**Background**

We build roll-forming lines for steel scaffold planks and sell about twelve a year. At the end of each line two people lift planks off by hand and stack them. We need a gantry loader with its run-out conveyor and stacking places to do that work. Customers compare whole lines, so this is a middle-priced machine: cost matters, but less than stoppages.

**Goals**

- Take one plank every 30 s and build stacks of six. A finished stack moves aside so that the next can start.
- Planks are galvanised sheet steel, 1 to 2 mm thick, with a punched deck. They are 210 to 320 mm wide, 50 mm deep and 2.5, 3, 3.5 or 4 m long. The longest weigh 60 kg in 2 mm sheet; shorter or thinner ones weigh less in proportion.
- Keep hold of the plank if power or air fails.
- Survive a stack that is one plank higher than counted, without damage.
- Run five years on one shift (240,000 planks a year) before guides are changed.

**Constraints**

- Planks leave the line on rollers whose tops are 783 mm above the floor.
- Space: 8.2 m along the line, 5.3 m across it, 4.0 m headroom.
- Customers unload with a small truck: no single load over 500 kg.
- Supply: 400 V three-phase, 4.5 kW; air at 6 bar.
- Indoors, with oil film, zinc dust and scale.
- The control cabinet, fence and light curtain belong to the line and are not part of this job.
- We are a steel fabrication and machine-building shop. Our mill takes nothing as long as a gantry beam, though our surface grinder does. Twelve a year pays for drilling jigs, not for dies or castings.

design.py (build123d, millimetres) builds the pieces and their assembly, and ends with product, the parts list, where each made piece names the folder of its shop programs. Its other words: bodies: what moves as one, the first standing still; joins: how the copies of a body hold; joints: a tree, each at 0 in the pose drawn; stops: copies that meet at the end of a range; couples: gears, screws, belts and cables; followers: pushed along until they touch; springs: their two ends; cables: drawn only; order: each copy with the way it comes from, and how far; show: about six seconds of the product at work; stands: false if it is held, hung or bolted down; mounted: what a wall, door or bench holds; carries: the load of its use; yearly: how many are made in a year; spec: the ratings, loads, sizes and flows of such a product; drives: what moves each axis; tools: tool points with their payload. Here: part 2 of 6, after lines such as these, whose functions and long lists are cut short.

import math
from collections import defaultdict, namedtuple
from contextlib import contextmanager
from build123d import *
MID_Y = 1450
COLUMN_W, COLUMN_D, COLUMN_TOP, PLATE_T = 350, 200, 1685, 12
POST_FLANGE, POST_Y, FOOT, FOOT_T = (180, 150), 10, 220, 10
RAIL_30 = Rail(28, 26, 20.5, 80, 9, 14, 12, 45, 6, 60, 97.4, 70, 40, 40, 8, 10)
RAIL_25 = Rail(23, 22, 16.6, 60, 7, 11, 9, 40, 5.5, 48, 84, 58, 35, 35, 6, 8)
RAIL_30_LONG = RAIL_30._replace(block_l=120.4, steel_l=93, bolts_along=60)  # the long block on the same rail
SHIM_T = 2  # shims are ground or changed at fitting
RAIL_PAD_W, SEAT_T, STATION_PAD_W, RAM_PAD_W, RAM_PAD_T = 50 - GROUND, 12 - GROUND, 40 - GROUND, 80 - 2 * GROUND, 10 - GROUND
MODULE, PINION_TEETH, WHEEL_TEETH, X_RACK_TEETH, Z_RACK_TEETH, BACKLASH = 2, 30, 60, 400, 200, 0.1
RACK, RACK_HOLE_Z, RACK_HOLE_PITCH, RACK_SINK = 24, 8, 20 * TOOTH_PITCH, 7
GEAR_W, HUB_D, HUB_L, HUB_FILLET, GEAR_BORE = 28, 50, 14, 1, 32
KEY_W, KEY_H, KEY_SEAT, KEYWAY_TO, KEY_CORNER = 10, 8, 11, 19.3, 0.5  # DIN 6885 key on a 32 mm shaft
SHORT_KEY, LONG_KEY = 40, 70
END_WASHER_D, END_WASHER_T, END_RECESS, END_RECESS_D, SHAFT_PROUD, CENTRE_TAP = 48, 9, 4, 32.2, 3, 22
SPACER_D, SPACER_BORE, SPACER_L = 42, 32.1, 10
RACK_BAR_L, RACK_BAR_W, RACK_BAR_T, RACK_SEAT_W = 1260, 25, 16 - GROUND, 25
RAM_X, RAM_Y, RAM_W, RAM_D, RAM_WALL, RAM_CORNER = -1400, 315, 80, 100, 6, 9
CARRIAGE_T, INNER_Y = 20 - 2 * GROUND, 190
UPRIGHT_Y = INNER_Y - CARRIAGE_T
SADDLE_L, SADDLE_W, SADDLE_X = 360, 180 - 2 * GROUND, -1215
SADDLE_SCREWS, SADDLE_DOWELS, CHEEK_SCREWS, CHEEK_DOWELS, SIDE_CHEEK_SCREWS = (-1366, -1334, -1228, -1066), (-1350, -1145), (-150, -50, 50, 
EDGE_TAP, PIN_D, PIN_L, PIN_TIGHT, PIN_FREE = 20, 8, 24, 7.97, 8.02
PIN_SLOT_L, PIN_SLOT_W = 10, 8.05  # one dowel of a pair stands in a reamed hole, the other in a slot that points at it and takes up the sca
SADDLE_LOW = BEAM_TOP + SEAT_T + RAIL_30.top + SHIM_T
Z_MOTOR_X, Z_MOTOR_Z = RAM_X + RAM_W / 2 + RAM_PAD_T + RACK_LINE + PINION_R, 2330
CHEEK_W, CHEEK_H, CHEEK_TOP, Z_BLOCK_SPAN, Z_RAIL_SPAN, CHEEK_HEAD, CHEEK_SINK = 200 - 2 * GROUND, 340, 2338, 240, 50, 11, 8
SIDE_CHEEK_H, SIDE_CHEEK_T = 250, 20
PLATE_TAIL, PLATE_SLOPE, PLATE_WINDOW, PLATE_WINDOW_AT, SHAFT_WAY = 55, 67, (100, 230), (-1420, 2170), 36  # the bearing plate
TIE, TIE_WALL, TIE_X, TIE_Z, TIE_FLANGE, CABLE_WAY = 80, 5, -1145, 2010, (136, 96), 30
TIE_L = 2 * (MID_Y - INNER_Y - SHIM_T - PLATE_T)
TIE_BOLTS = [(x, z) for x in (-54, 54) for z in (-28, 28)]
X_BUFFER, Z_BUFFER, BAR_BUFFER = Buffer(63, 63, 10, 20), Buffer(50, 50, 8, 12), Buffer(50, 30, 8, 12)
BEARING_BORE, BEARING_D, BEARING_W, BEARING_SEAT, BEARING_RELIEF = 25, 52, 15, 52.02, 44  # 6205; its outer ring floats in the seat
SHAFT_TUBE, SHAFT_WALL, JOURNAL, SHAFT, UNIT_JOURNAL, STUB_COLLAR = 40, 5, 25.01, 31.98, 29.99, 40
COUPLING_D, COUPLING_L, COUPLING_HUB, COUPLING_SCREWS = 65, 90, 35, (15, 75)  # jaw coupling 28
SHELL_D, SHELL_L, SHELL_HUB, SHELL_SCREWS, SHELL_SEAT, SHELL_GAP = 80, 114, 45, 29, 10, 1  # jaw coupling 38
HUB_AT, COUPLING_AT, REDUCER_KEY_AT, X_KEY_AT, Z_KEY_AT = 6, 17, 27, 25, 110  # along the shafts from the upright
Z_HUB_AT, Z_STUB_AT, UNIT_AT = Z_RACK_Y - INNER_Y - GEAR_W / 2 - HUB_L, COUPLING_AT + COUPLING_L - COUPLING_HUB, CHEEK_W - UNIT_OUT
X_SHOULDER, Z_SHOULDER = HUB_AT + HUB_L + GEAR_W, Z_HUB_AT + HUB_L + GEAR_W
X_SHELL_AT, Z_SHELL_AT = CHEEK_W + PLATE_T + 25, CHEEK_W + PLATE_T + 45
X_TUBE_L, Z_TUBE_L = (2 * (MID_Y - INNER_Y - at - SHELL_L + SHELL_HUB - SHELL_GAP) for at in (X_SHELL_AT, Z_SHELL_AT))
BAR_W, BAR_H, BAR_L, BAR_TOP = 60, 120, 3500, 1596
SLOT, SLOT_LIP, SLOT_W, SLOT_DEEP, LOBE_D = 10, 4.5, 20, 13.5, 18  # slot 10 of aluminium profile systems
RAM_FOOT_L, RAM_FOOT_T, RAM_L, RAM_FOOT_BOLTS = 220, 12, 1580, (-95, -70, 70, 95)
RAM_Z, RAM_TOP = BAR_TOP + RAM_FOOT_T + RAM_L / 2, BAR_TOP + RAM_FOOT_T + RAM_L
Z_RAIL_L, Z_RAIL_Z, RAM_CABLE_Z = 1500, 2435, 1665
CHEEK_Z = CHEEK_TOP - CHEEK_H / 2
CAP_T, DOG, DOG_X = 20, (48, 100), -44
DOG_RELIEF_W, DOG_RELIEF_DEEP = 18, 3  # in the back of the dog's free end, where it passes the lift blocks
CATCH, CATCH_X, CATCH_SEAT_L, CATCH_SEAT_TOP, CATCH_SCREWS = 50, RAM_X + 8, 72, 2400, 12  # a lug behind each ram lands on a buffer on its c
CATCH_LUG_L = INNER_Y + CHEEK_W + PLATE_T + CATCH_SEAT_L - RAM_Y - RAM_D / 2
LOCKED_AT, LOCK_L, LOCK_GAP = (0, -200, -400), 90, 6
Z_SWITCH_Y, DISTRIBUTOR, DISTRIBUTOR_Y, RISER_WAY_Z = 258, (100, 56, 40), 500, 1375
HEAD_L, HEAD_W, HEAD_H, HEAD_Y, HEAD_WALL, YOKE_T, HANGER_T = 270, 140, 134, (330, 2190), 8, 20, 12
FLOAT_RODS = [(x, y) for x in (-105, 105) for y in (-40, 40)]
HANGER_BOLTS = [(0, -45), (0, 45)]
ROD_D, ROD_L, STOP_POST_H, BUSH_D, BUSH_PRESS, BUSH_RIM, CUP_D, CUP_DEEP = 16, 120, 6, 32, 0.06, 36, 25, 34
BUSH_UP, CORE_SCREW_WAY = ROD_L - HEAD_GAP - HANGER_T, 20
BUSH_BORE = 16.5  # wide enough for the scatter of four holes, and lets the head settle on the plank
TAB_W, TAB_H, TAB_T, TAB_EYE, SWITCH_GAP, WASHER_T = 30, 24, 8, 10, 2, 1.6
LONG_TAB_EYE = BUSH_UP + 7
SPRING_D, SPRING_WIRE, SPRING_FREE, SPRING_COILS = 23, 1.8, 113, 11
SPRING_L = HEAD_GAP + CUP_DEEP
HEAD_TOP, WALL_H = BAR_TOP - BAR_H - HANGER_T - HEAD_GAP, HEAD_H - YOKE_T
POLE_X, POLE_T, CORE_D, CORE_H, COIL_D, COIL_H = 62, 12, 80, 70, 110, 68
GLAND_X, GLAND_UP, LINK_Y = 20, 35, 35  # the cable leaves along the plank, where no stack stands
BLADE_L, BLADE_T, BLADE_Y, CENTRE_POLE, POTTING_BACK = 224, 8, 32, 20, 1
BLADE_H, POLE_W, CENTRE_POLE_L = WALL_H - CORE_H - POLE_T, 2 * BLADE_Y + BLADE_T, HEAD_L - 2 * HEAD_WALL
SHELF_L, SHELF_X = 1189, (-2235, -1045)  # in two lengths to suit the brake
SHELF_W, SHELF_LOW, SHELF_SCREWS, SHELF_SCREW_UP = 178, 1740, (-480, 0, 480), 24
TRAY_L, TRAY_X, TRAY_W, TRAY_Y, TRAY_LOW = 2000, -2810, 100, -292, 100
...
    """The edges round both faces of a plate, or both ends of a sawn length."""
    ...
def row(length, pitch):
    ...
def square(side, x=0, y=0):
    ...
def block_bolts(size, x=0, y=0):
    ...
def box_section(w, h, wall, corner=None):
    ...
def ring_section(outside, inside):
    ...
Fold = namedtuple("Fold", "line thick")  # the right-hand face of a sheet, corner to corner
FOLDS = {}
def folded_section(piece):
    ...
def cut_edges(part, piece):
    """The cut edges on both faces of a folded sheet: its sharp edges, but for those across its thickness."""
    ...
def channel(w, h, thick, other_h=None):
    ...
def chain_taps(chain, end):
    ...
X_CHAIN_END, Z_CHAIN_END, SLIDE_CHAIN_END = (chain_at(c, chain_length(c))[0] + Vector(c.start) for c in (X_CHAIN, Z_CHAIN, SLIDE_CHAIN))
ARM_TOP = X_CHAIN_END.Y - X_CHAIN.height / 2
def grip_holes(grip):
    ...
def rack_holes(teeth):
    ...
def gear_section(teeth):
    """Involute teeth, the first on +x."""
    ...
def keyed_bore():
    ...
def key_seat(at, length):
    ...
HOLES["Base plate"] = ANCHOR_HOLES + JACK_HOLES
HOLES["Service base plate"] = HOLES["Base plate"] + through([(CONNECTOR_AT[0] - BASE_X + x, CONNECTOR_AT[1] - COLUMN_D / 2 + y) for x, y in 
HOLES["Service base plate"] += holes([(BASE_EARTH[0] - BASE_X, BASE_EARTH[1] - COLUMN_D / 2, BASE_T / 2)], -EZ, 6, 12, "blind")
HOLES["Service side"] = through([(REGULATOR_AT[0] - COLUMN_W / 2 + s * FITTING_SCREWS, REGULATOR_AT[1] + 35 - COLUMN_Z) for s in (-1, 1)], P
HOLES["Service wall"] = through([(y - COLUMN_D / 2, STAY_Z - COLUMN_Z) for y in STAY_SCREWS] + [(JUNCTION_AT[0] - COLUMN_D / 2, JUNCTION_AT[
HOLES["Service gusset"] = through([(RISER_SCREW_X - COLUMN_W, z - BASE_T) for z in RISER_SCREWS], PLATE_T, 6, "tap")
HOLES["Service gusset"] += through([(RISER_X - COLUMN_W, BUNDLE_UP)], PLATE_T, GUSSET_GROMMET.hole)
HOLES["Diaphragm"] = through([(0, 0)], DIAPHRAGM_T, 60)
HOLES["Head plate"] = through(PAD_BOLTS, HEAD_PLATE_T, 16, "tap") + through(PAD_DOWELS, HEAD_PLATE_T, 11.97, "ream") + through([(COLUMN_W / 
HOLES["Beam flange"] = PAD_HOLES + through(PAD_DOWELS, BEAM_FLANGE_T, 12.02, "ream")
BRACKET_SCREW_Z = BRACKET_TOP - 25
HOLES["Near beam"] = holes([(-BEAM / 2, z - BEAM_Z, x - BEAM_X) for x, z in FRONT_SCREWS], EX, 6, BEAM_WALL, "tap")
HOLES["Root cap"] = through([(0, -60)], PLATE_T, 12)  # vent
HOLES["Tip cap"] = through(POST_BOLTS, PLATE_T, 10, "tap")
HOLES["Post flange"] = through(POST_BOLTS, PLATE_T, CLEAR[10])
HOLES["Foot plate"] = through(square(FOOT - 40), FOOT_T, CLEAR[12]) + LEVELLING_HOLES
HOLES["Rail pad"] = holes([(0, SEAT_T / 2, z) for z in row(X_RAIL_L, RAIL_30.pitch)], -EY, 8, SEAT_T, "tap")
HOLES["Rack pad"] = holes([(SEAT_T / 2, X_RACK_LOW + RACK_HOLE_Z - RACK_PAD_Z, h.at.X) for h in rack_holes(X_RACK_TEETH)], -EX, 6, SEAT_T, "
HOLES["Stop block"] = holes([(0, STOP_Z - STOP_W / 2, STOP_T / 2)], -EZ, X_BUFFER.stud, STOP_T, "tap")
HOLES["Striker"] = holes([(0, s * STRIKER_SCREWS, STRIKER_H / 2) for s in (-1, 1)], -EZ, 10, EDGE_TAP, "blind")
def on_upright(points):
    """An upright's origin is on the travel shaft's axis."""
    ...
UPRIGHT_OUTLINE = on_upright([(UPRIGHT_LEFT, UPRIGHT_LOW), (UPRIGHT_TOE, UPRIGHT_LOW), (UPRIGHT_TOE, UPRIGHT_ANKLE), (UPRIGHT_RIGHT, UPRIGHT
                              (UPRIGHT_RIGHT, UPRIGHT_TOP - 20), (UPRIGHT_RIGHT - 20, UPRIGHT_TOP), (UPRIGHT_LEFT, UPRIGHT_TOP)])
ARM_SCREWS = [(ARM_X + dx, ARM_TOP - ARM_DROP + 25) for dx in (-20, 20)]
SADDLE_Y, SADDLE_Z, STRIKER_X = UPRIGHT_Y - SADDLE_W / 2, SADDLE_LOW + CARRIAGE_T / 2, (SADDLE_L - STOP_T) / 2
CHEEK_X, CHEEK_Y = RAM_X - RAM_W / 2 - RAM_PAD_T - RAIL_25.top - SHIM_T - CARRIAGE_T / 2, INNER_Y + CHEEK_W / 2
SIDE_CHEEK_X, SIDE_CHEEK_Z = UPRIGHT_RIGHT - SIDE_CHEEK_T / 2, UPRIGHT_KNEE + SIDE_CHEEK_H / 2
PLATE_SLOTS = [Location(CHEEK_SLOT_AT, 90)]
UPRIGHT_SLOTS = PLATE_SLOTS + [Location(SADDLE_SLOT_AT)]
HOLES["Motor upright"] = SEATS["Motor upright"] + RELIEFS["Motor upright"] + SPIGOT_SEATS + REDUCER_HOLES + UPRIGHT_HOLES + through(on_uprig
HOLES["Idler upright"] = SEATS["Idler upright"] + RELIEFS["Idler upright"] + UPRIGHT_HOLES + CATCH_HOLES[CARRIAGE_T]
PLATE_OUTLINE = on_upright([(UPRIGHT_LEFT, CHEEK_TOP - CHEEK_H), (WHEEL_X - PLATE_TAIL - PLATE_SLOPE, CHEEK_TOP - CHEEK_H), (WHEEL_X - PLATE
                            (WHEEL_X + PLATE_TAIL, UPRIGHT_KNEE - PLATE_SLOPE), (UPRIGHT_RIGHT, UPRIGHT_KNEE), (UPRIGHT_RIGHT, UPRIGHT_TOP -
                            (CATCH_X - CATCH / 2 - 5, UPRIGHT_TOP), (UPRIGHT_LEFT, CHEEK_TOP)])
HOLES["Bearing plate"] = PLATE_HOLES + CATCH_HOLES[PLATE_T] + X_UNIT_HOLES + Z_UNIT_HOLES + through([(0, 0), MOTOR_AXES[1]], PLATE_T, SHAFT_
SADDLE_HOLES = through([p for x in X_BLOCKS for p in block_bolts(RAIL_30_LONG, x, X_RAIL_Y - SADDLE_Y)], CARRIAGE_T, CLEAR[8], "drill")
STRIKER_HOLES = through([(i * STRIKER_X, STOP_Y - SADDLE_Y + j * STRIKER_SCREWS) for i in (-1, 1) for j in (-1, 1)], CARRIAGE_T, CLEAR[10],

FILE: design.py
HOLES["Saddle"] = (SADDLE_HOLES + STRIKER_HOLES + holes([(x - SADDLE_X, SADDLE_W / 2, 0) for x in SADDLE_SCREWS], -EY, 10, EDGE_TAP, "blind")
                   + holes([(x - SADDLE_X, SADDLE_W / 2, 0) for x in SADDLE_DOWELS], -EY, PIN_TIGHT, PIN_L / 2, "socket")
                   + holes([(FLAG_X - SADDLE_X + x, -SADDLE_W / 2, 0) for x in FLAG_SCREWS], EY, 6, 14, "blind"))
Z_BLOCKS = [(RAM_Y + i * Z_RAIL_SPAN / 2, j * Z_BLOCK_SPAN / 2) for i in (-1, 1) for j in (-1, 1)]
CHEEK_HOLES = through([p for y, z in Z_BLOCKS for p in square(RAIL_25.bolts, CHEEK_Y - y, z)], CARRIAGE_T, CLEAR[6], "mill")


def in_edges(places, d, depth, kind):
    """Holes in the two edges of a cheek that meet the upright and the bearing plate."""
    return [h for s in (-1, 1) for h in holes([(s * CHEEK_W / 2, y, 0) for y in places], -s * EX, d, depth, kind)]


HOLES["Guide cheek"] = (CHEEK_HOLES + [h._replace(d=CHEEK_HEAD, depth=CHEEK_SINK, kind="seat") for h in CHEEK_HOLES] + through([(CHEEK_Y - Z_SWITCH_Y, 0)], CARRIAGE_T, 12, "tap", 1)
                        + through([(CHEEK_Y - RAM_Y, 0)], CARRIAGE_T, 16, "tap") + in_edges(CHEEK_SCREWS, 10, EDGE_TAP, "blind") + in_edges(CHEEK_DOWELS, PIN_TIGHT, PIN_L / 2, "socket"))
HOLES["Mesh shim"] = through([p for y, z in Z_BLOCKS for p in square(RAIL_25.bolts, y - RAM_Y, z)], SHIM_T, CLEAR[6]) + through([(0, 0)], SHIM_T, CLEAR[16])
HOLES["Saddle shim"] = through(block_bolts(RAIL_30_LONG), SHIM_T, CLEAR[8])
HOLES["Catch seat"] = (holes([(s * CATCH_SCREWS, 0, CATCH_SEAT_L / 2) for s in (-1, 1)], -EZ, 10, EDGE_TAP, "blind")
                       + holes([(0, CATCH / 2, (Z_BUFFER.d - CATCH_SEAT_L) / 2)], -EY, Z_BUFFER.stud, Z_BUFFER.stud_l + 3, "blind"))
Z_BRACKET_SCREWS = [(RAM_Y - 12, Z_BRACKET_LOW + dz) for dz in (15, 45)]
HOLES["Side cheek"] = through([(y - CHEEK_Y, z - SIDE_CHEEK_Z) for y, z in Z_BRACKET_SCREWS], SIDE_CHEEK_T, 6, "tap") + in_edges(SIDE_CHEEK_SCREWS, 10, EDGE_TAP, "blind")
HOLES["Side cheek"] += through([(COUPLING_AT + y - CHEEK_W / 2, Z_MOTOR_Z - SIDE_CHEEK_Z) for y in COUPLING_SCREWS], SIDE_CHEEK_T, 10, "drill")  # for the key to the coupling's set screws
TIE_HOLES = through(TIE_BOLTS, PLATE_T, CLEAR[10])
HOLES["Tie flange"] = TIE_HOLES + through([(0, 12)], PLATE_T, CABLE_WAY)
HOLES["Tie shim"] = through(TIE_BOLTS, SHIM_T, CLEAR[10]) + through([(0, 12)], SHIM_T, CABLE_WAY)
FOLDS["Switch flag"] = Fold([(-32, 0), (0, 0), (0, SADDLE_LOW + CARRIAGE_T - FLAG_LOW)], FLAG_T)
HOLES["Switch flag"] = holes([(-FLAG_T, SADDLE_Z - FLAG_LOW, z) for z in FLAG_SCREWS], EX, CLEAR[6], FLAG_T, "cut")


def pin_slots(places):
    with BuildSketch() as section:
        with Locations(*places):
            SlotOverall(PIN_SLOT_L, PIN_SLOT_W)
    return section.sketch


def make_motor_upright():
    with BuildPart() as part:
        with BuildSketch():
            Polygon(*UPRIGHT_OUTLINE, align=None)
        extrude(amount=CARRIAGE_T / 2, both=True)
        chamfer(face_edges(part), EDGE_BREAK)
        extrude(pin_slots(UPRIGHT_SLOTS), amount=CARRIAGE_T / 2, both=True, mode=Mode.SUBTRACT)
        chamfer(part.edges(Select.LAST).filter_by(Plane.XY), LEAD_IN / 2)
        bore(HOLES["Motor upright"])
    return part.part


def make_idler_upright():
    with BuildPart() as part:
        with BuildSketch():
            Polygon(*UPRIGHT_OUTLINE, align=None)
        extrude(amount=CARRIAGE_T / 2, both=True)
        chamfer(face_edges(part), EDGE_BREAK)
        extrude(pin_slots(UPRIGHT_SLOTS), amount=CARRIAGE_T / 2, both=True, mode=Mode.SUBTRACT)
        chamfer(part.edges(Select.LAST).filter_by(Plane.XY), LEAD_IN / 2)
        bore(HOLES["Idler upright"])
    return part.part


def make_saddle():
    with BuildPart() as part:
        with BuildSketch():
            Rectangle(SADDLE_L, SADDLE_W)
        extrude(amount=CARRIAGE_T / 2, both=True)
        chamfer(face_edges(part), EDGE_BREAK)
        bore(HOLES["Saddle"])
    return part.part


def make_guide_cheek():
    with BuildPart() as part:
        with BuildSketch():
            Rectangle(CHEEK_W, CHEEK_H)
        extrude(amount=CARRIAGE_T / 2, both=True)
        chamfer(face_edges(part), EDGE_BREAK)
        bore(HOLES["Guide cheek"])
    return part.part


def make_side_cheek():
    with BuildPart() as part:
        with BuildSketch():
            Rectangle(CHEEK_W, SIDE_CHEEK_H)
        extrude(amount=SIDE_CHEEK_T / 2, both=True)
        chamfer(face_edges(part), EDGE_BREAK)
        bore(HOLES["Side cheek"])
    return part.part


def make_bearing_plate():
    with BuildPart() as part:
        with BuildSketch():
            Polygon(*PLATE_OUTLINE, align=None)
            with Locations(*on_upright([PLATE_WINDOW_AT])):
                RectangleRounded(*PLATE_WINDOW, 20, mode=Mode.SUBTRACT)
        extrude(amount=PLATE_T / 2, both=True)
        chamfer(face_edges(part), EDGE_BREAK)
        extrude(pin_slots(PLATE_SLOTS), amount=PLATE_T / 2, both=True, mode=Mode.SUBTRACT)
        chamfer(part.edges(Select.LAST).group_by(Axis.Z)[-1], LEAD_IN / 2)
        bore(HOLES["Bearing plate"])
    return part.part


def make_catch_seat():
    with BuildPart() as part:
        with BuildSketch():
            Rectangle(CATCH, CATCH)
        extrude(amount=CATCH_SEAT_L / 2, both=True)
        bore(HOLES["Catch seat"])
    return part.part


def make_tie_tube():
    with BuildPart() as part:
        extrude(box_section(TIE, TIE, TIE_WALL), amount=TIE_L / 2, both=True)
    return part.part


def make_tie_flange():
    with BuildPart() as part:
        with BuildSketch():
            RectangleRounded(*TIE_FLANGE, 12)
        extrude(amount=PLATE_T / 2, both=True)
        bore(HOLES["Tie flange"])
    return part.part


def make_tie_shim():  # sets the bridge to the gauge of the rails
    with BuildPart() as part:
        with BuildSketch():
            RectangleRounded(*TIE_FLANGE, 12)
        extrude(amount=SHIM_T / 2, both=True)
        bore(HOLES["Tie shim"])
    return part.part


def make_mesh_shim():  # sets the lift rack's backlash
    with BuildPart() as part:
        with BuildSketch():
            RectangleRounded(Z_RAIL_SPAN + RAIL_25.block_w, Z_BLOCK_SPAN + RAIL_25.steel_l, 4)
        extrude(amount=SHIM_T / 2, both=True)
        bore(HOLES["Mesh shim"])
    return part.part


def make_saddle_shim():  # lifts a carriage on its blocks: ground for 0.1 of backlash at the tightest place of that beam's rack
    with BuildPart() as part:
        with BuildSketch():
            RectangleRounded(RAIL_30_LONG.steel_l, RAIL_30_LONG.block_w, 4)
        extrude(amount=SHIM_T / 2, both=True)
        bore(HOLES["Saddle shim"])
    return part.part


def make_switch_flag():
    with BuildPart() as part:
        extrude(folded_section("Switch flag"), amount=FLAG_FOOT / 2, both=True)
        with Locations(*[(0, 0, s * (FLAG_W + FLAG_FOOT) / 2) for s in (-1, 1)]):  # only the foot is long
            Box(4 * FLAG_T + 2, 2 * FLAG_FOOT, FLAG_FOOT, mode=Mode.SUBTRACT)
        bore(HOLES["Switch flag"])
    return part.part


# ---------------------------------------------------------------- Cross shafts and gears
# A stub's tip, then the diameter and end of each step, then its key; z = 0 is the inner face of the upright
STUBS = {"Journal stub": (-BEARING_W, [(JOURNAL, 0), (SHAFT, X_SHOULDER), (STUB_COLLAR, UNIT_AT), (UNIT_JOURNAL, X_SHELL_AT + SHELL_HUB - SHELL_GAP)], X_KEY_AT, SHORT_KEY),
         "Lift drive stub": (Z_STUB_AT, [(SHAFT, Z_SHOULDER), (STUB_COLLAR, UNIT_AT), (UNIT_JOURNAL, Z_SHELL_AT + SHELL_HUB - SHELL_GAP)], Z_KEY_AT, LONG_KEY)}
STUBS["Lift idler stub"] = (Z_HUB_AT - SHAFT_PROUD, STUBS["Lift drive stub"][1], Z_SHOULDER - SHORT_KEY / 2 - 1.5, SHORT_KEY)
HOLES["Lift idler stub"] = holes([(0, 0, Z_HUB_AT - SHAFT_PROUD)], EZ, 12, CENTRE_TAP, "blind")
END_WASHER_HOLES = holes([(0, 0, END_WASHER_T)], -EZ, CLEAR[12], END_WASHER_T, "drill")
HUB_TAPS = holes([(HUB_D / 2, 0, HUB_L / 2)], -EX, 6, HUB_D / 2 - KEYWAY_TO, "tap")
HOLES["Pinion"] = HOLES["Rack wheel"] = HUB_TAPS


def stub(piece):
    start, steps, key_at, key_l = STUBS[piece]
    with BuildPart() as part:
        for d, end in steps:
            with Locations((0, 0, start)):
                Cylinder(d / 2, end - start, align=LOW)
            start = end
        ends = part.edges().filter_by(GeomType.CIRCLE).group_by(Axis.Z)
        chamfer(ends[0] + ends[-1], LEAD_IN)
        extrude(key_seat(key_at, key_l), amount=KEY_H, dir=EX, mode=Mode.SUBTRACT)
        bore(HOLES[piece])
    return part.part


def make_journal_stub():
    return stub("Journal stub")


def make_lift_drive_stub():
    return stub("Lift drive stub")


def make_lift_idler_stub():
    return stub("Lift idler stub")


def make_end_washer():  # its rim bears on the pinion, and the shaft's end stands 1 mm off the floor of its recess
    with BuildPart() as part:
        Cylinder(END_WASHER_D / 2, END_WASHER_T, align=LOW)
        Cylinder(END_RECESS_D / 2, END_RECESS, align=LOW, mode=Mode.SUBTRACT)
        bore(END_WASHER_HOLES)
    return part.part


def make_pinion_spacer():  # between the reducer's shoulder and the travel pinion
    with BuildPart() as part:
        extrude(ring_section(SPACER_D, SPACER_BORE), amount=SPACER_L)
    return part.part


def gear(teeth):
    with BuildPart() as part:
        extrude(Plane.XY.offset(HUB_L) * gear_section(teeth), amount=GEAR_W, dir=EZ)
        Cylinder(HUB_D / 2, HUB_L, align=LOW)
        fillet(part.edges().filter_by(GeomType.CIRCLE).filter_by(lambda e: abs(e.radius - HUB_D / 2) < 0.01).sort_by(Axis.Z)[-1], HUB_FILLET)
        extrude(keyed_bore(), amount=HUB_L + GEAR_W, mode=Mode.SUBTRACT)
        lead_in(HUB_L + GEAR_W)
        bore(HUB_TAPS)
    return part.part


def lead_in(length):
    """Chamfers both mouths of a keyed bore."""
    with Locations(Plane.XY, Plane((0, 0, length), z_dir=-EZ)):
        Cone(GEAR_BORE / 2 + LEAD_IN / 2, GEAR_BORE / 2 - LEAD_IN / 2, LEAD_IN, align=LOW, mode=Mode.SUBTRACT)


def make_pinion():
    return gear(PINION_TEETH)


def make_rack_wheel():
    return gear(WHEEL_TEETH)


def make_travel_tube():
    with BuildPart() as part:
        extrude(ring_section(SHAFT_TUBE, SHAFT_TUBE - 2 * SHAFT_WALL), amount=X_TUBE_L / 2, both=True)
    return part.part


def make_lift_tube():
    with BuildPart() as part:
        extrude(ring_section(SHAFT_TUBE, SHAFT_TUBE - 2 * SHAFT_WALL), amount=Z_TUBE_L / 2, both=True)
    return part.part


# ---------------------------------------------------------------- Rams, bar and heads
HOLES["Ram"] = holes([(RAM_W / 2, 0, RAM_CABLE_Z - RAM_Z)], -EX, 16, RAM_WALL, "tap", 1.5)
HOLES["Ram pad"] = (holes([(-RAM_PAD_T / 2, s * Z_RAIL_SPAN / 2, z) for s in (-1, 1) for z in row(Z_RAIL_L, RAIL_25.pitch)], EX, 6, RAM_PAD_T, "tap")
                    + holes([(-RAM_PAD_T / 2, 0, CHEEK_Z - lift - Z_RAIL_Z) for lift in LOCKED_AT], EX, CLEAR[16], RAM_PAD_T, "drill"))
HOLES["Rack bar"] = holes([(RAM_PAD_T + RACK_HOLE_Z - RACK_BAR_W / 2, RACK_BAR_T / 2, h.at.X) for h in rack_holes(Z_RACK_TEETH)], -EY, 6, RACK_BAR_T, "tap")
HOLES["Ram foot"] = through([(0, y) for y in RAM_FOOT_BOLTS], RAM_FOOT_T, CLEAR[8])
HOLES["Ram cap"] = through([(CAP_GLAND_X, 0)], CAP_T, 16, "tap", 1.5)  # for a gland; on the far ram it is the vent
HOLES["Gripper bar"] = holes([(BAR_EARTH[0], BAR_H / 2, MID_Y - BAR_EARTH[1])], -EY, 6, 12, "blind")
HANGER_HOLES = through(HANGER_BOLTS, HANGER_T, CLEAR[8], "drill")
BUSH_SEATS = through(FLOAT_RODS, HANGER_T, BUSH_D, "seat")
HOLES["Hanger"] = HANGER_HOLES + BUSH_SEATS + through([(-POLE_X, 0), (POLE_X, 0)], HANGER_T, CORE_SCREW_WAY)
HOLES["Switch tab"] = HOLES["Long tab"] = through([(0, 0)], TAB_T, 12, "tap", 1)
POLE_HOLES = through([(-POLE_X, 0), (POLE_X, 0)], YOKE_T, CLEAR[10], "drill")
HOLES["Yoke"] = POLE_HOLES + through(FLOAT_RODS, YOKE_T, 12, "tap") + holes([(*HEAD_EARTH, -YOKE_T / 2)], EZ, 6, 11, "blind")
HOLES["Pole plate"] = through([(-POLE_X, 0), (POLE_X, 0)], POLE_T, 10, "tap")
HOLES["Head end"] = through([(0, (CENTRE_POLE - WALL_H) / 2)], HEAD_WALL, CLEAR[8], "drill")
HOLES["Gland wall"] = through([(-GLAND_X, GLAND_UP)], HEAD_WALL, 16, "tap", 1.5)
HOLES["Centre pole"] = [h for s in (-1, 1) for h in holes([(0, 0, s * CENTRE_POLE_L / 2)], -s * EZ, 8, 15, "blind")]


def make_ram():
    with BuildPart() as part:
        extrude(box_section(RAM_W, RAM_D, RAM_WALL, RAM_CORNER), amount=RAM_L / 2, both=True)
        bore(HOLES["Ram"])
    return part.part


def make_ram_pad():
    with BuildPart() as part:
        with BuildSketch():
            Rectangle(RAM_PAD_T, RAM_PAD_W)
        extrude(amount=Z_RAIL_L / 2, both=True)
        bore(HOLES["Ram pad"])
    return part.part


def make_rack_seat():
    with BuildPart() as part:
        with BuildSketch():
            Rectangle(RAM_PAD_T, RACK_SEAT_W)
        extrude(amount=RACK_BAR_L / 2, both=True)
    return part.part


def make_rack_bar():
    with BuildPart() as part:
        with BuildSketch():
            Rectangle(RACK_BAR_W, RACK_BAR_T)
        extrude(amount=RACK_BAR_L / 2, both=True)
        bore(HOLES["Rack bar"])
    return part.part


def make_catch_lug():
    with BuildPart() as part:
        with BuildSketch():
            Rectangle(CATCH, CATCH)
        extrude(amount=CATCH_LUG_L / 2, both=True)
    return part.part


def make_ram_foot():
    with BuildPart() as part:
        with BuildSketch():
            RectangleRounded(RAM_W + 10, RAM_FOOT_L, 10)
        extrude(amount=RAM_FOOT_T / 2, both=True)
        bore(HOLES["Ram foot"])
    return part.part


def make_ram_cap():
    with BuildPart() as part:
        with BuildSketch():
            RectangleRounded(RAM_W, RAM_D + 10, 6)
        extrude(amount=CAP_T / 2, both=True)
        bore(HOLES["Ram cap"])
    return part.part


def make_switch_dog():
    with BuildPart() as part:
        with BuildSketch():
            Rectangle(*DOG)
        extrude(amount=PLATE_T / 2, both=True)
        with BuildSketch(Plane.XY.offset(-PLATE_T / 2)):
            with Locations(((DOG_RELIEF_W - DOG[0]) / 2, 0)):
                Rectangle(DOG_RELIEF_W, DOG[1])
        extrude(amount=DOG_RELIEF_DEEP, mode=Mode.SUBTRACT)
    return part.part

def make_gripper_bar():
    with BuildPart() as part:
        with BuildSketch() as section:
            RectangleRounded(BAR_W, BAR_H, 3)
            with Locations(Pos(BAR_W / 2, 0), Pos(0, BAR_H / 2) * Rot(Z=90), Pos(-BAR_W / 2, 0) * Rot(Z=180), Pos(0, -BAR_H / 2) * Rot(Z=270)):
                Rectangle(2 * SLOT_DEEP, SLOT, mode=Mode.SUBTRACT)
                with Locations((-(SLOT_LIP + SLOT_DEEP) / 2, 0)):
                    Rectangle(SLOT_DEEP - SLOT_LIP, SLOT_W, mode=Mode.SUBTRACT)
            with GridLocations(BAR_W, BAR_H / 2, 2, 2):  # marking grooves
                Rectangle(4, 6, mode=Mode.SUBTRACT)
            with GridLocations(1, 3 * LOBE_D, 1, 2):  # two clover-shaped voids
                with Locations((-13, 0), (13, 0), (0, 7), (0, -7)):
                    Circle(LOBE_D / 2, mode=Mode.SUBTRACT)
        extrude(section.sketch, amount=BAR_L / 2, both=True)
        chamfer(face_edges(part), EDGE_BREAK)
        bore(HOLES["Gripper bar"])
    return part.part


def make_hanger():
    with BuildPart() as part:
        with BuildSketch():
            RectangleRounded(HEAD_L, HEAD_W, 10)
        extrude(amount=HANGER_T / 2, both=True)
        bore(HOLES["Hanger"])
    return part.part


def make_yoke():
    with BuildPart() as part:
        with BuildSketch():
            Rectangle(HEAD_L, HEAD_W)
        extrude(amount=YOKE_T / 2, both=True)
        bore(HOLES["Yoke"])
    return part.part


def make_head_side():
    with BuildPart() as part:
        with BuildSketch():
            Rectangle(HEAD_L, WALL_H)
        extrude(amount=HEAD_WALL / 2, both=True)
    return part.part


def make_head_end():
    with BuildPart() as part:
        with BuildSketch():
            Rectangle(HEAD_W - 2 * HEAD_WALL, WALL_H)
        extrude(amount=HEAD_WALL / 2, both=True)
        bore(HOLES["Head end"])
    return part.part


def make_gland_wall():
    with BuildPart() as part:
        with BuildSketch():
            Rectangle(HEAD_L, WALL_H)
        extrude(amount=HEAD_WALL / 2, both=True)
        bore(HOLES["Gland wall"])
    return part.part


def make_stop_post():
    with BuildPart() as part:
        extrude(ring_section(20, 16), amount=STOP_POST_H / 2, both=True)
    return part.part


def make_switch_tab():
    with BuildPart() as part:
        with BuildSketch():
            with Locations((0, -TAB_EYE)):
                Rectangle(TAB_W, TAB_H, align=(Align.CENTER, Align.MIN))
        extrude(amount=TAB_T / 2, both=True)
        bore(HOLES["Switch tab"])
    return part.part


def make_long_tab():
    with BuildPart() as part:
        with BuildSketch():
            with Locations((0, -LONG_TAB_EYE)):
                Rectangle(TAB_W, LONG_TAB_EYE + TAB_W / 2, align=(Align.CENTER, Align.MIN))
        extrude(amount=TAB_T / 2, both=True)
        bore(HOLES["Long tab"])
    return part.part


def make_pole_plate():
    with BuildPart() as part:
        with BuildSketch():
            Rectangle(BLADE_L, POLE_W)
        extrude(amount=POLE_T / 2, both=True)
        bore(HOLES["Pole plate"])
    return part.part


def make_float_bush():
    with BuildPart() as part:
        Cylinder(BUSH_RIM / 2, BUSH_UP, align=LOW)
        Cylinder((BUSH_D + BUSH_PRESS) / 2, HANGER_T, align=HIGH)
        chamfer(part.edges().sort_by(Axis.Z)[0], LEAD_IN / 2)
        Hole(BUSH_BORE / 2)
        with Locations((0, 0, -HANGER_T)):
            Cylinder(CUP_D / 2, CUP_DEEP, align=LOW, mode=Mode.SUBTRACT)
    return part.part


def make_float_spring():
    with BuildPart() as part:
        extrude(ring_section(SPRING_D, SPRING_D - 2 * SPRING_WIRE), amount=SPRING_L)
    return part.part


def make_pole_blade():
    with BuildPart() as part:
        with BuildSketch():
            Rectangle(BLADE_L, BLADE_H)
        extrude(amount=BLADE_T / 2, both=True)
    return part.part


def make_centre_pole():
    with BuildPart() as part:
        with BuildSketch():
            Rectangle(CENTRE_POLE, CENTRE_POLE)
        extrude(amount=CENTRE_POLE_L / 2, both=True)
        bore(HOLES["Centre pole"])
    return part.part


# ---------------------------------------------------------------- Shelf, brackets and ducts
FOLDS["Chain shelf"] = Fold([(-SHELF_W, 22), (-SHELF_W, 0), (0, 0), (0, 36)], 2)
SHELF_HOLES = holes([(-2, SHELF_SCREW_UP, x) for x in SHELF_SCREWS], EX, CLEAR[6], 2, "cut")
HOLES["Chain shelf"] = SHELF_HOLES + holes([(X_CHAIN.y - p.Z, 2, p.X - SHELF_X[1]) for p in chain_taps(X_CHAIN, 0)], -EY, CLEAR[5], 2, "drill")
HOLES["Chain shelf"] += holes([(SHELF_GRIP_Y + h.at.Y, 2, x - SHELF_X[1]) for x in SHELF_GRIP_X for h in grip_holes(SHELF_GRIP)], -EY, CLEAR[5], 2, "drill")
FOLDS["Chain arm"] = Fold([(0, -ARM_DROP), (0, 0), (-ARM_REACH, 0)], ARM_T)
ARM_HOLES = holes([(-ARM_T, z - ARM_TOP, x - ARM_X) for x, z in ARM_SCREWS], EX, CLEAR[8], ARM_T, "cut")
HOLES["Chain arm"] = ARM_HOLES + holes([(X_CHAIN.y - p.Z - UPRIGHT_Y, 0, p.X - ARM_X) for p in chain_taps(X_CHAIN, 1)], -EY, 5, ARM_T, "tap")
ARM_GRIPS = [(X_CHAIN_END.X + GRIP_OFF, X_CHAIN.y), PLUG_GRIP_AT]  # the second holds the cables where they drop to the plugs
HOLES["Chain arm"] += holes([(y + h.at.Y - UPRIGHT_Y, 0, x - ARM_X) for x, y in ARM_GRIPS for h in grip_holes(X_GRIP)], -EY, 5, ARM_T, "tap")
Z_BRACKET_Z, MAST_Z, MAST_X = Z_BRACKET_LOW + Z_BRACKET_H / 2, RAM_TOP + CAP_T + MAST_H / 2, Z_CHAIN_END.X - Z_CHAIN.height / 2
FOLDS["Lift chain bracket"] = channel(Z_BRACKET_W, 50, Z_BRACKET_T)
Z_BRACKET_HOLES = holes([(RAM_Y - y, Z_BRACKET_T, z - Z_BRACKET_Z) for y, z in Z_BRACKET_SCREWS], -EY, CLEAR[6], Z_BRACKET_T, "cut")
HOLES["Lift chain bracket"] = Z_BRACKET_HOLES + holes([(p.Z, Z_BRACKET_T, p.Y - Z_BRACKET_Z) for p in chain_taps(Z_CHAIN, 0)], -EY, 5, Z_BRACKET_T, "tap")
HOLES["Lift chain bracket"] += holes([(h.at.Y, Z_BRACKET_T, Z_CHAIN.start[1] - GRIP_OFF - Z_BRACKET_Z) for h in grip_holes(Z_GRIP)], -EY, 5, Z_BRACKET_T, "tap")
FOLDS["Chain mast"] = channel(RAM_D + 8, MAST_W, MAST_T)
HOLES["Chain mast"] = holes([(p.Z, 0, p.Y - MAST_Z) for p in chain_taps(Z_CHAIN, 1)], EY, 5, MAST_T, "tap")
HAND_HOLE_AT = Vector(-(RAM_D + 8) / 2, MAST_W / 2 + MAST_T, MAST_COVER[1] / 2 + 3 - MAST_H / 2)
HOLES["Chain mast"] += holes([HAND_HOLE_AT], EX, HAND_HOLE, MAST_T, "cut") + holes([HAND_HOLE_AT + EZ * z for z in MAST_COVER_SCREWS], EX, 6, MAST_T, "tap")
HOLES["Mast cover"] = through([(0, y) for y in MAST_COVER_SCREWS], SHEET_T, CLEAR[6])
FOLDS["Switch bracket"] = Fold([(0, -38), (0, 0), (-BRACKET_OUT, 0)], 3)
BRACKET_HOLES = holes([(-3, BRACKET_SCREW_Z - BRACKET_TOP, x) for x in BRACKET_SCREWS], EX, CLEAR[6], 3, "cut")
HOLES["Switch bracket"] = BRACKET_HOLES + holes([(SWITCH_Y, 0, x) for x in (-70, -35, 0, 35, 70)], -EY, 12.5, 3, "cut")
FOLDS["Riser duct"] = channel(RISER_W, RISER_D, DUCT_T)
RISER_HOLES = holes([(RISER_X - RISER_SCREW_X, DUCT_T, z - RISER_Z) for z in (*RISER_SCREWS, STAY_Z)], -EY, CLEAR[6], DUCT_T, "cut")
HOLES["Riser duct"] = RISER_HOLES + holes([(RISER_W / 2, 20, RISER_WAY_Z - RISER_Z)], -EX, 16, DUCT_T, "cut") + [h for s in (-1, 1) for h in holes([(s * RISER_W / 2, RISER_D - 10, z) for z in LID_SCREWS], -s * EX, 3.2, DUCT_T, "cut")]
LID_W = RISER_W + 2 * DUCT_T + 0.2
FOLDS["Riser lid"] = channel(LID_W, LID_LIP, DUCT_T)
HOLES["Riser lid"] = [h for s in (-1, 1) for h in holes([(s * LID_W / 2, 2 * DUCT_T + 10, z) for z in LID_SCREWS], -s * EX, 4.5, DUCT_T, "cut")]
FOLDS["Duct stay"] = Fold([(0, 70), (0, 0), (STAY_L, 0)], STAY_T)
STAY_HOLES = holes([(STAY_T, y, 0) for y in STAY_SCREWS], -EX, CLEAR[6], STAY_T, "cut")
HOLES["Duct stay"] = STAY_HOLES + holes([(RISER_SCREW_X - COLUMN_W, 0, 0)], EY, 6, STAY_T, "tap")
FOLDS["Floor duct"] = channel(FLOOR_DUCT_W, FLOOR_DUCT_H, DUCT_T)
FOLDS["Floor duct lid"] = channel(FLOOR_DUCT_W + 4 * DUCT_T, LID_LIP, DUCT_T)
FOLDS["Floor channel"] = channel(CHANNEL_W, CHANNEL_H, 3)
HOLES["Floor duct"] = holes([(0, 0, z) for z in row(FLOOR_DUCT_L, FLOOR_DUCT_L / 2)], EY, CLEAR[8], DUCT_T, "cut")  # for floor screws
HOLES["Floor duct"] += holes([(-FLOOR_DUCT_W / 2, DUCT_WAY_Z, DUCT_WAY)], EX, DUCT_GROMMET.hole, DUCT_T, "cut")
FOLDS["Cross channel"] = FOLDS["Floor channel"]
HOLES["Cross channel"] = holes([(24, 0, z) for z in row(CROSS_L, CROSS_L / 2)], EY, CLEAR[8], 3, "cut")  # for floor screws
HOLES["Floor channel"] = holes([(0, 0, z) for z in row(CHANNEL_L, CHANNEL_L / 2)], EY, CLEAR[8], 3, "cut")  # for floor screws


def make_chain_shelf():
    with BuildPart() as part:
        extrude(folded_section("Chain shelf"), amount=SHELF_L / 2, both=True)
        chamfer(cut_edges(part, "Chain shelf"), EDGE_BREAK)
        bore(HOLES["Chain shelf"])
    return part.part


def make_chain_guide():
    with BuildPart() as part:
        with BuildSketch():
            Rectangle(GUIDE_T, GUIDE_H)
        extrude(amount=SHELF_L / 2, both=True)
    return part.part


def make_chain_arm():
    with BuildPart() as part:
        extrude(folded_section("Chain arm"), amount=ARM_W / 2, both=True)
        chamfer(cut_edges(part, "Chain arm"), EDGE_BREAK)
        bore(HOLES["Chain arm"])
    return part.part


def make_lift_chain_bracket():
    with BuildPart() as part:
        extrude(folded_section("Lift chain bracket"), amount=Z_BRACKET_H / 2, both=True)
        with Locations((0, 0, -Z_BRACKET_H / 2)), GridLocations(Z_BRACKET_W, 1, 2, 1):  # no flanges beside the screws
            Box(28, 120, 2 * Z_BRACKET_BARE, mode=Mode.SUBTRACT)
        chamfer(cut_edges(part, "Lift chain bracket"), EDGE_BREAK)
        bore(HOLES["Lift chain bracket"])
    return part.part


def make_chain_mast():
    with BuildPart() as part:
        extrude(folded_section("Chain mast"), amount=MAST_H / 2, both=True)
        with Locations((0, 0, -MAST_H / 2)):  # the magnet cable's way into the ram
            Box(40, 4 * MAST_T, 2 * MAST_NOTCH, mode=Mode.SUBTRACT)
        bore(HOLES["Chain mast"])
    return part.part


def make_mast_cover():
    with BuildPart() as part:
        with BuildSketch():
            RectangleRounded(*MAST_COVER, 6)
        extrude(amount=SHEET_T / 2, both=True)
        bore(HOLES["Mast cover"])
    return part.part


def make_switch_bracket():
    with BuildPart() as part:
        extrude(folded_section("Switch bracket"), amount=BRACKET_L / 2, both=True)
        bore(HOLES["Switch bracket"])
    return part.part


def make_riser_duct():
    with BuildPart() as part:
        extrude(folded_section("Riser duct"), amount=RISER_L / 2, both=True)
        chamfer(cut_edges(part, "Riser duct"), EDGE_BREAK)
        bore(HOLES["Riser duct"])
    return part.part


def make_riser_lid():
    with BuildPart() as part:
        extrude(folded_section("Riser lid"), amount=RISER_L / 2, both=True)
        chamfer(cut_edges(part, "Riser lid"), EDGE_BREAK)
        bore(HOLES["Riser lid"])
    return part.part


def make_duct_stay():
    with BuildPart() as part:
        extrude(folded_section("Duct stay"), amount=STAY_H / 2, both=True)
        bore(HOLES["Duct stay"])
    return part.part


def make_floor_duct():
    with BuildPart() as part:
        extrude(folded_section("Floor duct"), amount=FLOOR_DUCT_L / 2, both=True)
        chamfer(cut_edges(part, "Floor duct"), EDGE_BREAK)
        bore(HOLES["Floor duct"])
    return part.part


def make_floor_duct_lid():
    with BuildPart() as part:
        extrude(folded_section("Floor duct lid"), amount=FLOOR_DUCT_L / 2, both=True)
        chamfer(cut_edges(part, "Floor duct lid"), EDGE_BREAK)
    return part.part


def make_floor_channel():
    with BuildPart() as part:
        extrude(folded_section("Floor channel"), amount=CHANNEL_L / 2, both=True)
        chamfer(cut_edges(part, "Floor channel"), EDGE_BREAK)
        bore(HOLES["Floor channel"])
    return part.part


def make_cross_channel():
    with BuildPart() as part:
        extrude(folded_section("Cross channel"), amount=CROSS_L / 2, both=True)
        chamfer(cut_edges(part, "Cross channel"), EDGE_BREAK)
        bore(HOLES["Cross channel"])
    return part.part


# ---------------------------------------------------------------- Conveyor
FRAME_Z, LEG_L = FRAME_TOP - FRAME_H / 2, FRAME_LOW - FOOT_T
COVER_Y = [ROLLER_Y[k] + COVER_AT for k in (2, 7)]
GUARD_SCREW_Y = (-120, 120)
AXLE_HOLES, AXLE_WAYS = ({out: holes([(out * x, ROLLER_Z - FRAME_Z, FRAME_Y - y) for y in ROLLER_Y], -out * EX, d, FRAME_WALL, kind) for out in (-1, 1)}
                         for x, d, kind in ((FRAME_WALL - FRAME_W / 2, CLEAR[10], "drill"), (FRAME_W / 2, 18, "sunk")))  # the screws' heads pass through the outer wall
WEAR_PAD_Y = [y - dy for y in PULLERS for dy in SECTIONS if abs(y - dy - FRAME_Y) < FRAME_L / 2]  # both sections are drilled alike
HOLES["Plain frame"] = AXLE_WAYS[-1] + AXLE_HOLES[-1] + holes([(-FRAME_W / 2, WEAR_PAD_Z - FRAME_Z, FRAME_Y - y + s) for y in WEAR_PAD_Y for s in WEAR_PAD_SCREWS], EX, 5, FRAME_WALL, "tap")
FOLDS["End stop"] = Fold([(0, END_STOP_TOP - FRAME_LOW), (0, 0), (END_STOP_FOOT, 0)], END_STOP_T)
HOLES["End stop"] = holes([(END_STOP_FOOT - BEARER_W / 2, END_STOP_T, x) for x in END_STOP_SCREWS], -EY, CLEAR[10], END_STOP_T, "cut")
HOLES["Stop bearer"] = holes([(0, BEARER_T / 2, END_STOP_X - CONVEYOR_X + x) for x in END_STOP_SCREWS], -EY, 10, BEARER_T, "tap")
HOLES["Chain frame"] = AXLE_WAYS[1] + AXLE_HOLES[1]
HOLES["Cover strip"] = holes([(0, STRIP_T / 2, FRAME_Y - y + z) for y in COVER_Y for z in COVER_SCREWS], -EY, 6, STRIP_T, "tap")
GUARD_BOSS_L = GUARD_OUT - 2
HOLES["Guard boss"] = holes([(0, 0, GUARD_BOSS_L / 2)], -EZ, 6, 13, "blind")
HOLES["Sensor arm"] = through([(SENSOR_X - FRAME_X[0] + FRAME_W / 2 - SENSOR_ARM_L / 2, 0)], TAB_T, 12, "tap", 1)
HOLES["Motor shim"] = through(DRIVE_BOLTS, SHIM_T, CLEAR[8])
LEG_LEVELLING = through([(16, -60), (-16, 60)], FOOT_T, 12, "tap")
HOLES["Leg foot"] = through([(-16, -60), (16, 60)], FOOT_T, CLEAR[12]) + LEG_LEVELLING
DRIVE_X = CONVEYOR_X + CHAIN_ROWS[1]
HOLES["Drive plate"] = through([(DRIVE_X + DRIVE_BACK - CONVEYOR_X + x, y) for x, y in DRIVE_BOLTS], DRIVE_PLATE_T, 8, "tap") + through([DRIVE_EARTH], DRIVE_PLATE_T, 6, "tap")
FOLDS["Chain cover"] = Fold([(-COVER_IN, -SKIRT), (-COVER_IN, COVER_H - 2), (0, COVER_H - 2), (0, 0), (COVER_OUT, 0)], 2)
HOLES["Chain cover"] = holes([(COVER_SCREW, 2, z) for z in COVER_SCREWS], -EY, CLEAR[6], 2, "cut")
FOLDS["Chain pan"] = FOLDS["Drive pan"] = Fold([(-PAN_W, PAN_H), (-PAN_W, 0), (0, 0)], SHEET_T)
CASE_H = FRAME_LOW - BRACE_TOP - DRIVE_PLATE_T
CASE_Z = FRAME_LOW - CASE_H / 2
FOLDS["Drive case"] = channel(CASE_W, CASE_D, SHEET_T)
HOLES["Drive case"] = holes([(-CASE_OFF, 0, DRIVE_Z - CASE_Z)], EY, CASE_WAY, SHEET_T, "cut")
FOLDS["Drive guard"] = channel(GUARD_W, GUARD_OUT - 0.5, SHEET_T)
HOLES["Drive guard"] = holes([(y, 0, GUARD_SCREW_Z - GUARD_Z) for y in GUARD_SCREW_Y], EY, CLEAR[6], 2, "cut")
FOLDS["End guard"] = channel(END_GUARD_W, GUARD_OUT - 0.5, SHEET_T)
HOLES["End guard"] = holes([(y, 0, GUARD_SCREW_Z - END_GUARD_Z) for y in END_GUARD_SCREW_Y], EY, CLEAR[6], SHEET_T, "cut")


def make_plain_frame():
    with BuildPart() as part:
        extrude(box_section(FRAME_W, FRAME_H, FRAME_WALL), amount=FRAME_L / 2, both=True)
        chamfer(face_edges(part), EDGE_BREAK)
        bore(HOLES["Plain frame"])
    return part.part


def make_chain_frame():
    with BuildPart() as part:
        extrude(box_section(FRAME_W, FRAME_H, FRAME_WALL), amount=FRAME_L / 2, both=True)
        chamfer(face_edges(part), EDGE_BREAK)
        bore(HOLES["Chain frame"])
    return part.part


def make_conveyor_leg():
    with BuildPart() as part:
        extrude(box_section(FRAME_W, LEG_D, FRAME_WALL), amount=LEG_L / 2, both=True)
    return part.part


def make_leg_gusset():
    with BuildPart() as part:
        with BuildSketch():
            Polygon((0, 0), (0, -LEG_GUSSET), (LEG_GUSSET_LAND, -LEG_GUSSET), (LEG_GUSSET, -LEG_GUSSET_LAND), (LEG_GUSSET, 0), align=None)
        extrude(amount=LEG_GUSSET_T / 2, both=True)
    return part.part


def make_cross_brace():
    with BuildPart() as part:
        extrude(box_section(FRAME_W, LEG_D, FRAME_WALL), amount=LANE_W / 2, both=True)
    return part.part


def make_long_brace():
    with BuildPart() as part:
        extrude(box_section(FRAME_W, LEG_D, FRAME_WALL), amount=(LEG_PITCH - LEG_D) / 2, both=True)
        chamfer(face_edges(part), EDGE_BREAK)
    return part.part


def make_leg_foot():
    with BuildPart() as part:
        with BuildSketch():
            RectangleRounded(*LEG_FOOT, 10)
        extrude(amount=FOOT_T / 2, both=True)
        bore(HOLES["Leg foot"])
    return part.part


def make_drive_plate():
    with BuildPart() as part:
        with BuildSketch():
            RectangleRounded(LANE_W + FRAME_W, 180, 10)
        extrude(amount=DRIVE_PLATE_T / 2, both=True)
        chamfer(face_edges(part), EDGE_BREAK)
        bore(HOLES["Drive plate"])
    return part.part


def make_cover_strip():
    with BuildPart() as part:
        with BuildSketch():
            Rectangle(STRIP_W, STRIP_T)
        extrude(amount=FRAME_L / 2, both=True)
        bore(HOLES["Cover strip"])
    return part.part


def make_guard_boss():
    with BuildPart() as part:
        with BuildSketch():
            Circle(16 / 2)
        extrude(amount=GUARD_BOSS_L / 2, both=True)
        bore(HOLES["Guard boss"])
    return part.part


def make_sensor_arm():
    with BuildPart() as part:
        with BuildSketch():
            Rectangle(SENSOR_ARM_L, TAB_W)
        extrude(amount=TAB_T / 2, both=True)
        bore(HOLES["Sensor arm"])
    return part.part


def make_end_stop():  # its origin is under the face that the plank meets
    with BuildPart() as part:
        extrude(folded_section("End stop"), amount=END_STOP_W / 2, both=True)
        bore(HOLES["End stop"])
    return part.part


def make_stop_bearer():
    with BuildPart() as part:
        with BuildSketch():
            Rectangle(BEARER_W, BEARER_T)
        extrude(amount=(LANE_W + FRAME_W) / 2, both=True)
        chamfer(face_edges(part), EDGE_BREAK)
        bore(HOLES["Stop bearer"])
    return part.part


def make_motor_shim():  # sets the drive chain's slack
    with BuildPart() as part:
        with BuildSketch():
            RectangleRounded(110, 170, 4)
        extrude(amount=SHIM_T / 2, both=True)
        bore(HOLES["Motor shim"])
    return part.part


def make_chain_cover():  # in two lengths to suit the laser's table
    with BuildPart() as part:
        extrude(folded_section("Chain cover"), amount=COVER_L / 2, both=True)
        with BuildSketch(Plane((-COVER_IN, ROLLER_Z - FRAME_TOP - STRIP_T - SKIRT / 2, COVER_AT), x_dir=EY, z_dir=EX)):  # a notch over each roller
            with GridLocations(1, ROLLER_PITCH, 1, ROLLER_COUNT // 2):
                SlotCenterToCenter(SKIRT, ROLLER_D + 2 * SKIRT_GAP)
        extrude(amount=-2, mode=Mode.SUBTRACT)
        chamfer(cut_edges(part, "Chain cover"), EDGE_BREAK)
        bore(HOLES["Chain cover"])
    return part.part


def pan_notches():
    with BuildSketch(Plane((-PAN_W, PAN_H, COVER_AT), x_dir=EY, z_dir=EX)) as section:
        with GridLocations(1, ROLLER_PITCH, 1, ROLLER_COUNT // 2):
            Circle(ROLLER_D / 2 + SKIRT_GAP)
    return section.sketch


def make_chain_pan():
    with BuildPart() as part:
        extrude(folded_section("Chain pan"), amount=COVER_L / 2, both=True)
        extrude(pan_notches(), amount=SHEET_T, dir=EX, mode=Mode.SUBTRACT)
        chamfer(cut_edges(part, "Chain pan"), EDGE_BREAK)
    return part.part


def make_drive_pan():
    with BuildPart() as part:
        extrude(folded_section("Drive pan"), amount=COVER_L / 2, both=True)
        extrude(pan_notches(), amount=SHEET_T, dir=EX, mode=Mode.SUBTRACT)
        with Locations((DRIVE_X - FRAME_X[1] + FRAME_W / 2, 0, COVER_Y[1] - ROLLER_Y[-1])):  # the drive chain's way
            Box(PAN_WAY[0], 2 * SHEET_T, PAN_WAY[1], mode=Mode.SUBTRACT)
        chamfer(cut_edges(part, "Drive pan"), EDGE_BREAK)
    return part.part


def make_pan_end():
    with BuildPart() as part:
        with BuildSketch():
            RectangleRounded(PAN_W - SHEET_T, PAN_END_H, 3)
        extrude(amount=PAN_END_T / 2, both=True)
    return part.part


def make_drive_case():
    with BuildPart() as part:
        extrude(folded_section("Drive case"), amount=CASE_H / 2, both=True)
        bore(HOLES["Drive case"])
    return part.part


def make_case_cap():
    with BuildPart() as part:
        with BuildSketch():
            Rectangle(CASE_CAP, CASE_W - 2 * SHEET_T)
        extrude(amount=SHEET_T / 2, both=True)
    return part.part


def make_guide_wedge():
    with BuildPart() as part:
        with BuildSketch():
            Polygon((0, 0), (-WEDGE_W, 0), (-WEDGE_W, -WEDGE_L / 4), (-WEDGE_TIP, -WEDGE_L), (0, -WEDGE_L), align=None)
        extrude(amount=PLATE_T / 2, both=True)
    return part.part

def make_drive_guard():
    with BuildPart() as part:
        extrude(folded_section("Drive guard"), amount=GUARD_H / 2, both=True)
        chamfer(cut_edges(part, "Drive guard"), EDGE_BREAK)
        bore(HOLES["Drive guard"])
    return part.part


def make_end_guard():
    with BuildPart() as part:
        extrude(folded_section("End guard"), amount=END_GUARD_H / 2, both=True)
        bore(HOLES["End guard"])
    return part.part


# ---------------------------------------------------------------- Pullers
PULLER_LEG_L = BED_TOP - 3 - FOOT_T
FOLDS["Puller bed"] = channel(BED_W, BED_H, 3)
HOLES["Puller bed"] = holes([(i * BARREL_FEET, 0, j * BARREL_SCREWS) for i in (-1, 1) for j in (-1, 1)], EY, CLEAR[6], 3, "drill")
HOLES["Pull bar"] = holes([(0, PULL_BAR_T / 2, SHUTTLE_X - PULL_BAR_X + s * SHUTTLE_SCREWS) for s in (-1, 1)], -EY, CLEAR[8], PULL_BAR_T, "drill")
HOLES["Wear pad"] = holes([(-WEAR_PAD_T / 2, 0, z) for z in WEAR_PAD_SCREWS], EX, CLEAR[5], WEAR_PAD_T, "drill")


def make_puller_leg():
    with BuildPart() as part:
        extrude(box_section(PULLER_LEG, PULLER_LEG, 4), amount=PULLER_LEG_L / 2, both=True)
    return part.part


def make_puller_brace():
    with BuildPart() as part:
        extrude(box_section(FRAME_W, LEG_D, FRAME_WALL), amount=(PULLER_LEG_X[1] - PULLER_LEG_X[0] - PULLER_LEG) / 2, both=True)
    return part.part


def make_puller_bed():
    with BuildPart() as part:
        extrude(folded_section("Puller bed"), amount=BED_L / 2, both=True)
        chamfer(cut_edges(part, "Puller bed"), EDGE_BREAK)
        bore(HOLES["Puller bed"])
    return part.part


def make_pull_bar():
    with BuildPart() as part:
        with BuildSketch() as section:
            w, t = PULL_BAR_W / 2, PULL_BAR_T / 2
            Polygon((-w, -t), (w, -t), (w, t), (PULL_BEVEL / math.tan(math.radians(PULL_BEVEL_ANGLE)) - w, t), (-w, t - PULL_BEVEL), align=None)
        extrude(section.sketch, amount=PULL_BAR_L / 2, both=True)
        bore(HOLES["Pull bar"])
    return part.part


def make_wear_pad():
    t, h = WEAR_PAD_T / 2, WEAR_PAD_H / 2
    with BuildPart() as part:
        with BuildSketch():
            half = [(t, -h), (t, h - WEAR_PAD_SLOPE[1]), (t - WEAR_PAD_SLOPE[0], h)]
            Polygon(*half, *[(-x, y) for x, y in half[::-1]], align=None)
        extrude(amount=WEAR_PAD_L / 2, both=True)
        bore(HOLES["Wear pad"])
    return part.part


def make_plank_skid():  # its origin is where the plank's lower edge meets the stop
    heel, nose, low, frame = BARREL_X + BED_L / 2 - SKID_STOP_X, SKID_NOSE_X - SKID_STOP_X, BED_TOP - BED_H - SKID_TOP, FRAME_TOP - SKID_TOP
    back, post = -SKID_STOP[0], SKID_POST - SKID_STOP[0]
    with BuildPart() as part:
        with BuildSketch():
            Polygon((0, 0), (0, SKID_STOP[1]), (back, SKID_STOP[1]), (back, low), (post, low), (post, -SKID_ARM - SKID_KNEE), (post + SKID_KNEE, -SKID_ARM), (heel, -SKID_ARM),
                    (heel, frame), (nose, frame), (nose, -SKID_RAMP[1]), (nose - SKID_RAMP[0], 0), align=None)
        extrude(amount=SKID_T / 2, both=True)
        chamfer(face_edges(part), EDGE_BREAK)
    return part.part


def make_pull_hook():
    with BuildPart() as part:
        with BuildSketch():
            Rectangle(HOOK_W, HOOK_H)
        extrude(amount=HOOK_T / 2, both=True)
    return part.part


# ---------------------------------------------------------------- Stacking stations
STATION_LOW, STATION_TOP = STATION_Z - STATION_H / 2, STATION_Z + STATION_H / 2
STATION_LEG_L, STATION_STUB_L = STATION_LOW - FOOT_T, SILL_Z - SILL_H / 2 - FOOT_T
CYLINDER_MOUNT_H, LUG_H = STATION_LOW - CYLINDER_Z + 50, TIE_RIB_LOW - CYLINDER_Z + 20
HOLES["Station pad"] = holes([(0, SEAT_T / 2, z) for z in row(SLIDE_RAIL_L, RAIL_30.pitch)], -EY, 8, SEAT_T, "tap")
HOLES["Station leg"] = holes([(-STATION_LEG_W / 2, 0, VALVE_Z + s * FITTING_SCREWS - FOOT_T - STATION_LEG_L / 2) for s in (-1, 1)], EX, 6, STATION_LEG_WALL, "tap")
HOLES["Station cap"] = through([(0, 0)], FOOT_T, 12)  # vent
MOUNT_HOLES = through(square(CYLINDER_BOLTS), PLATE_T, CLEAR[8], "drill")
HOLES["Cylinder mount"] = MOUNT_HOLES
HOLES["Slide upright"] = through([p for s in (-1, 1) for p in square(RAIL_30.bolts, 0, STATION_Z + s * SLIDE_RAIL_SPAN / 2 - SLIDE_UPRIGHT_Z)], PLATE_T, CLEAR[8], "drill")
HOLES["Slide tie"] = holes([(-PLATE_T / 2, 0, SLIDE_VALVE_X - SLIDE_TIE_X + s * FITTING_SCREWS) for s in (-1, 1)], EX, 6, PLATE_T, "tap")
HOLES["Rod lug"] = through([(0, 0)], PLATE_T, CLEAR[16])
HOLES["Damper plate"] = through([(0, 0)], DAMPER_PLATE_T, 20, "tap")
ARM_STRIP_H = STATION_TOP + REST_H - SLIDE_ARM_Z - SLIDE_ARM_H / 2  # level with the rest
LEDGE_W, LEDGE_L, LEDGE_X = 110, 120, SLIDE_CHAIN_END.X - 5
REST_RIB_H, REST_W = REST_H - 5, 64
LEDGE_TAPS = [(p.X, TRAY_Y - p.Z) for p in chain_taps(SLIDE_CHAIN, 1)] + [(SLIDE_CHAIN_END.X + GRIP_OFF, TRAY_Y + h.at.Y) for h in grip_holes(SLIDE_GRIP)]
HOLES["Chain ledge"] = through([(x - LEDGE_X, y - SLIDE_BACK + PLATE_T + LEDGE_L / 2) for x, y in LEDGE_TAPS], 8, 5, "tap")
FOLDS["Stack rest"] = channel(REST_H, REST_W, 4)
FOLDS["Chain tray"] = channel(TRAY_W, 25, 2)
HOLES["Chain tray"] = holes([(p.Z, 2, p.X - TRAY_X) for p in chain_taps(SLIDE_CHAIN, 0)] + [(0, 2, TRAY_BOX_X - TRAY_X + s * FITTING_SCREWS) for s in (-1, 1)], -EY, CLEAR[5], 2, "cut")
HOLES["Chain tray"] += holes([(h.at.Y, 2, SLIDE_CHAIN.start[0] + GRIP_OFF - TRAY_X) for h in grip_holes(SLIDE_GRIP)], -EY, CLEAR[5], 2, "cut")


def make_station_beam():
    with BuildPart() as part:
        extrude(box_section(STATION_D, STATION_H, STATION_WALL), amount=STATION_L / 2, both=True)
    return part.part


def make_station_pad():
    with BuildPart() as part:
        with BuildSketch():
            Rectangle(STATION_PAD_W, SEAT_T)
        extrude(amount=SLIDE_RAIL_L / 2, both=True)
        bore(HOLES["Station pad"])
    return part.part


def make_station_leg():
    with BuildPart() as part:
        extrude(box_section(STATION_LEG_W, STATION_D, STATION_LEG_WALL), amount=STATION_LEG_L / 2, both=True)
        chamfer(face_edges(part), EDGE_BREAK)
        bore(HOLES["Station leg"])
    return part.part
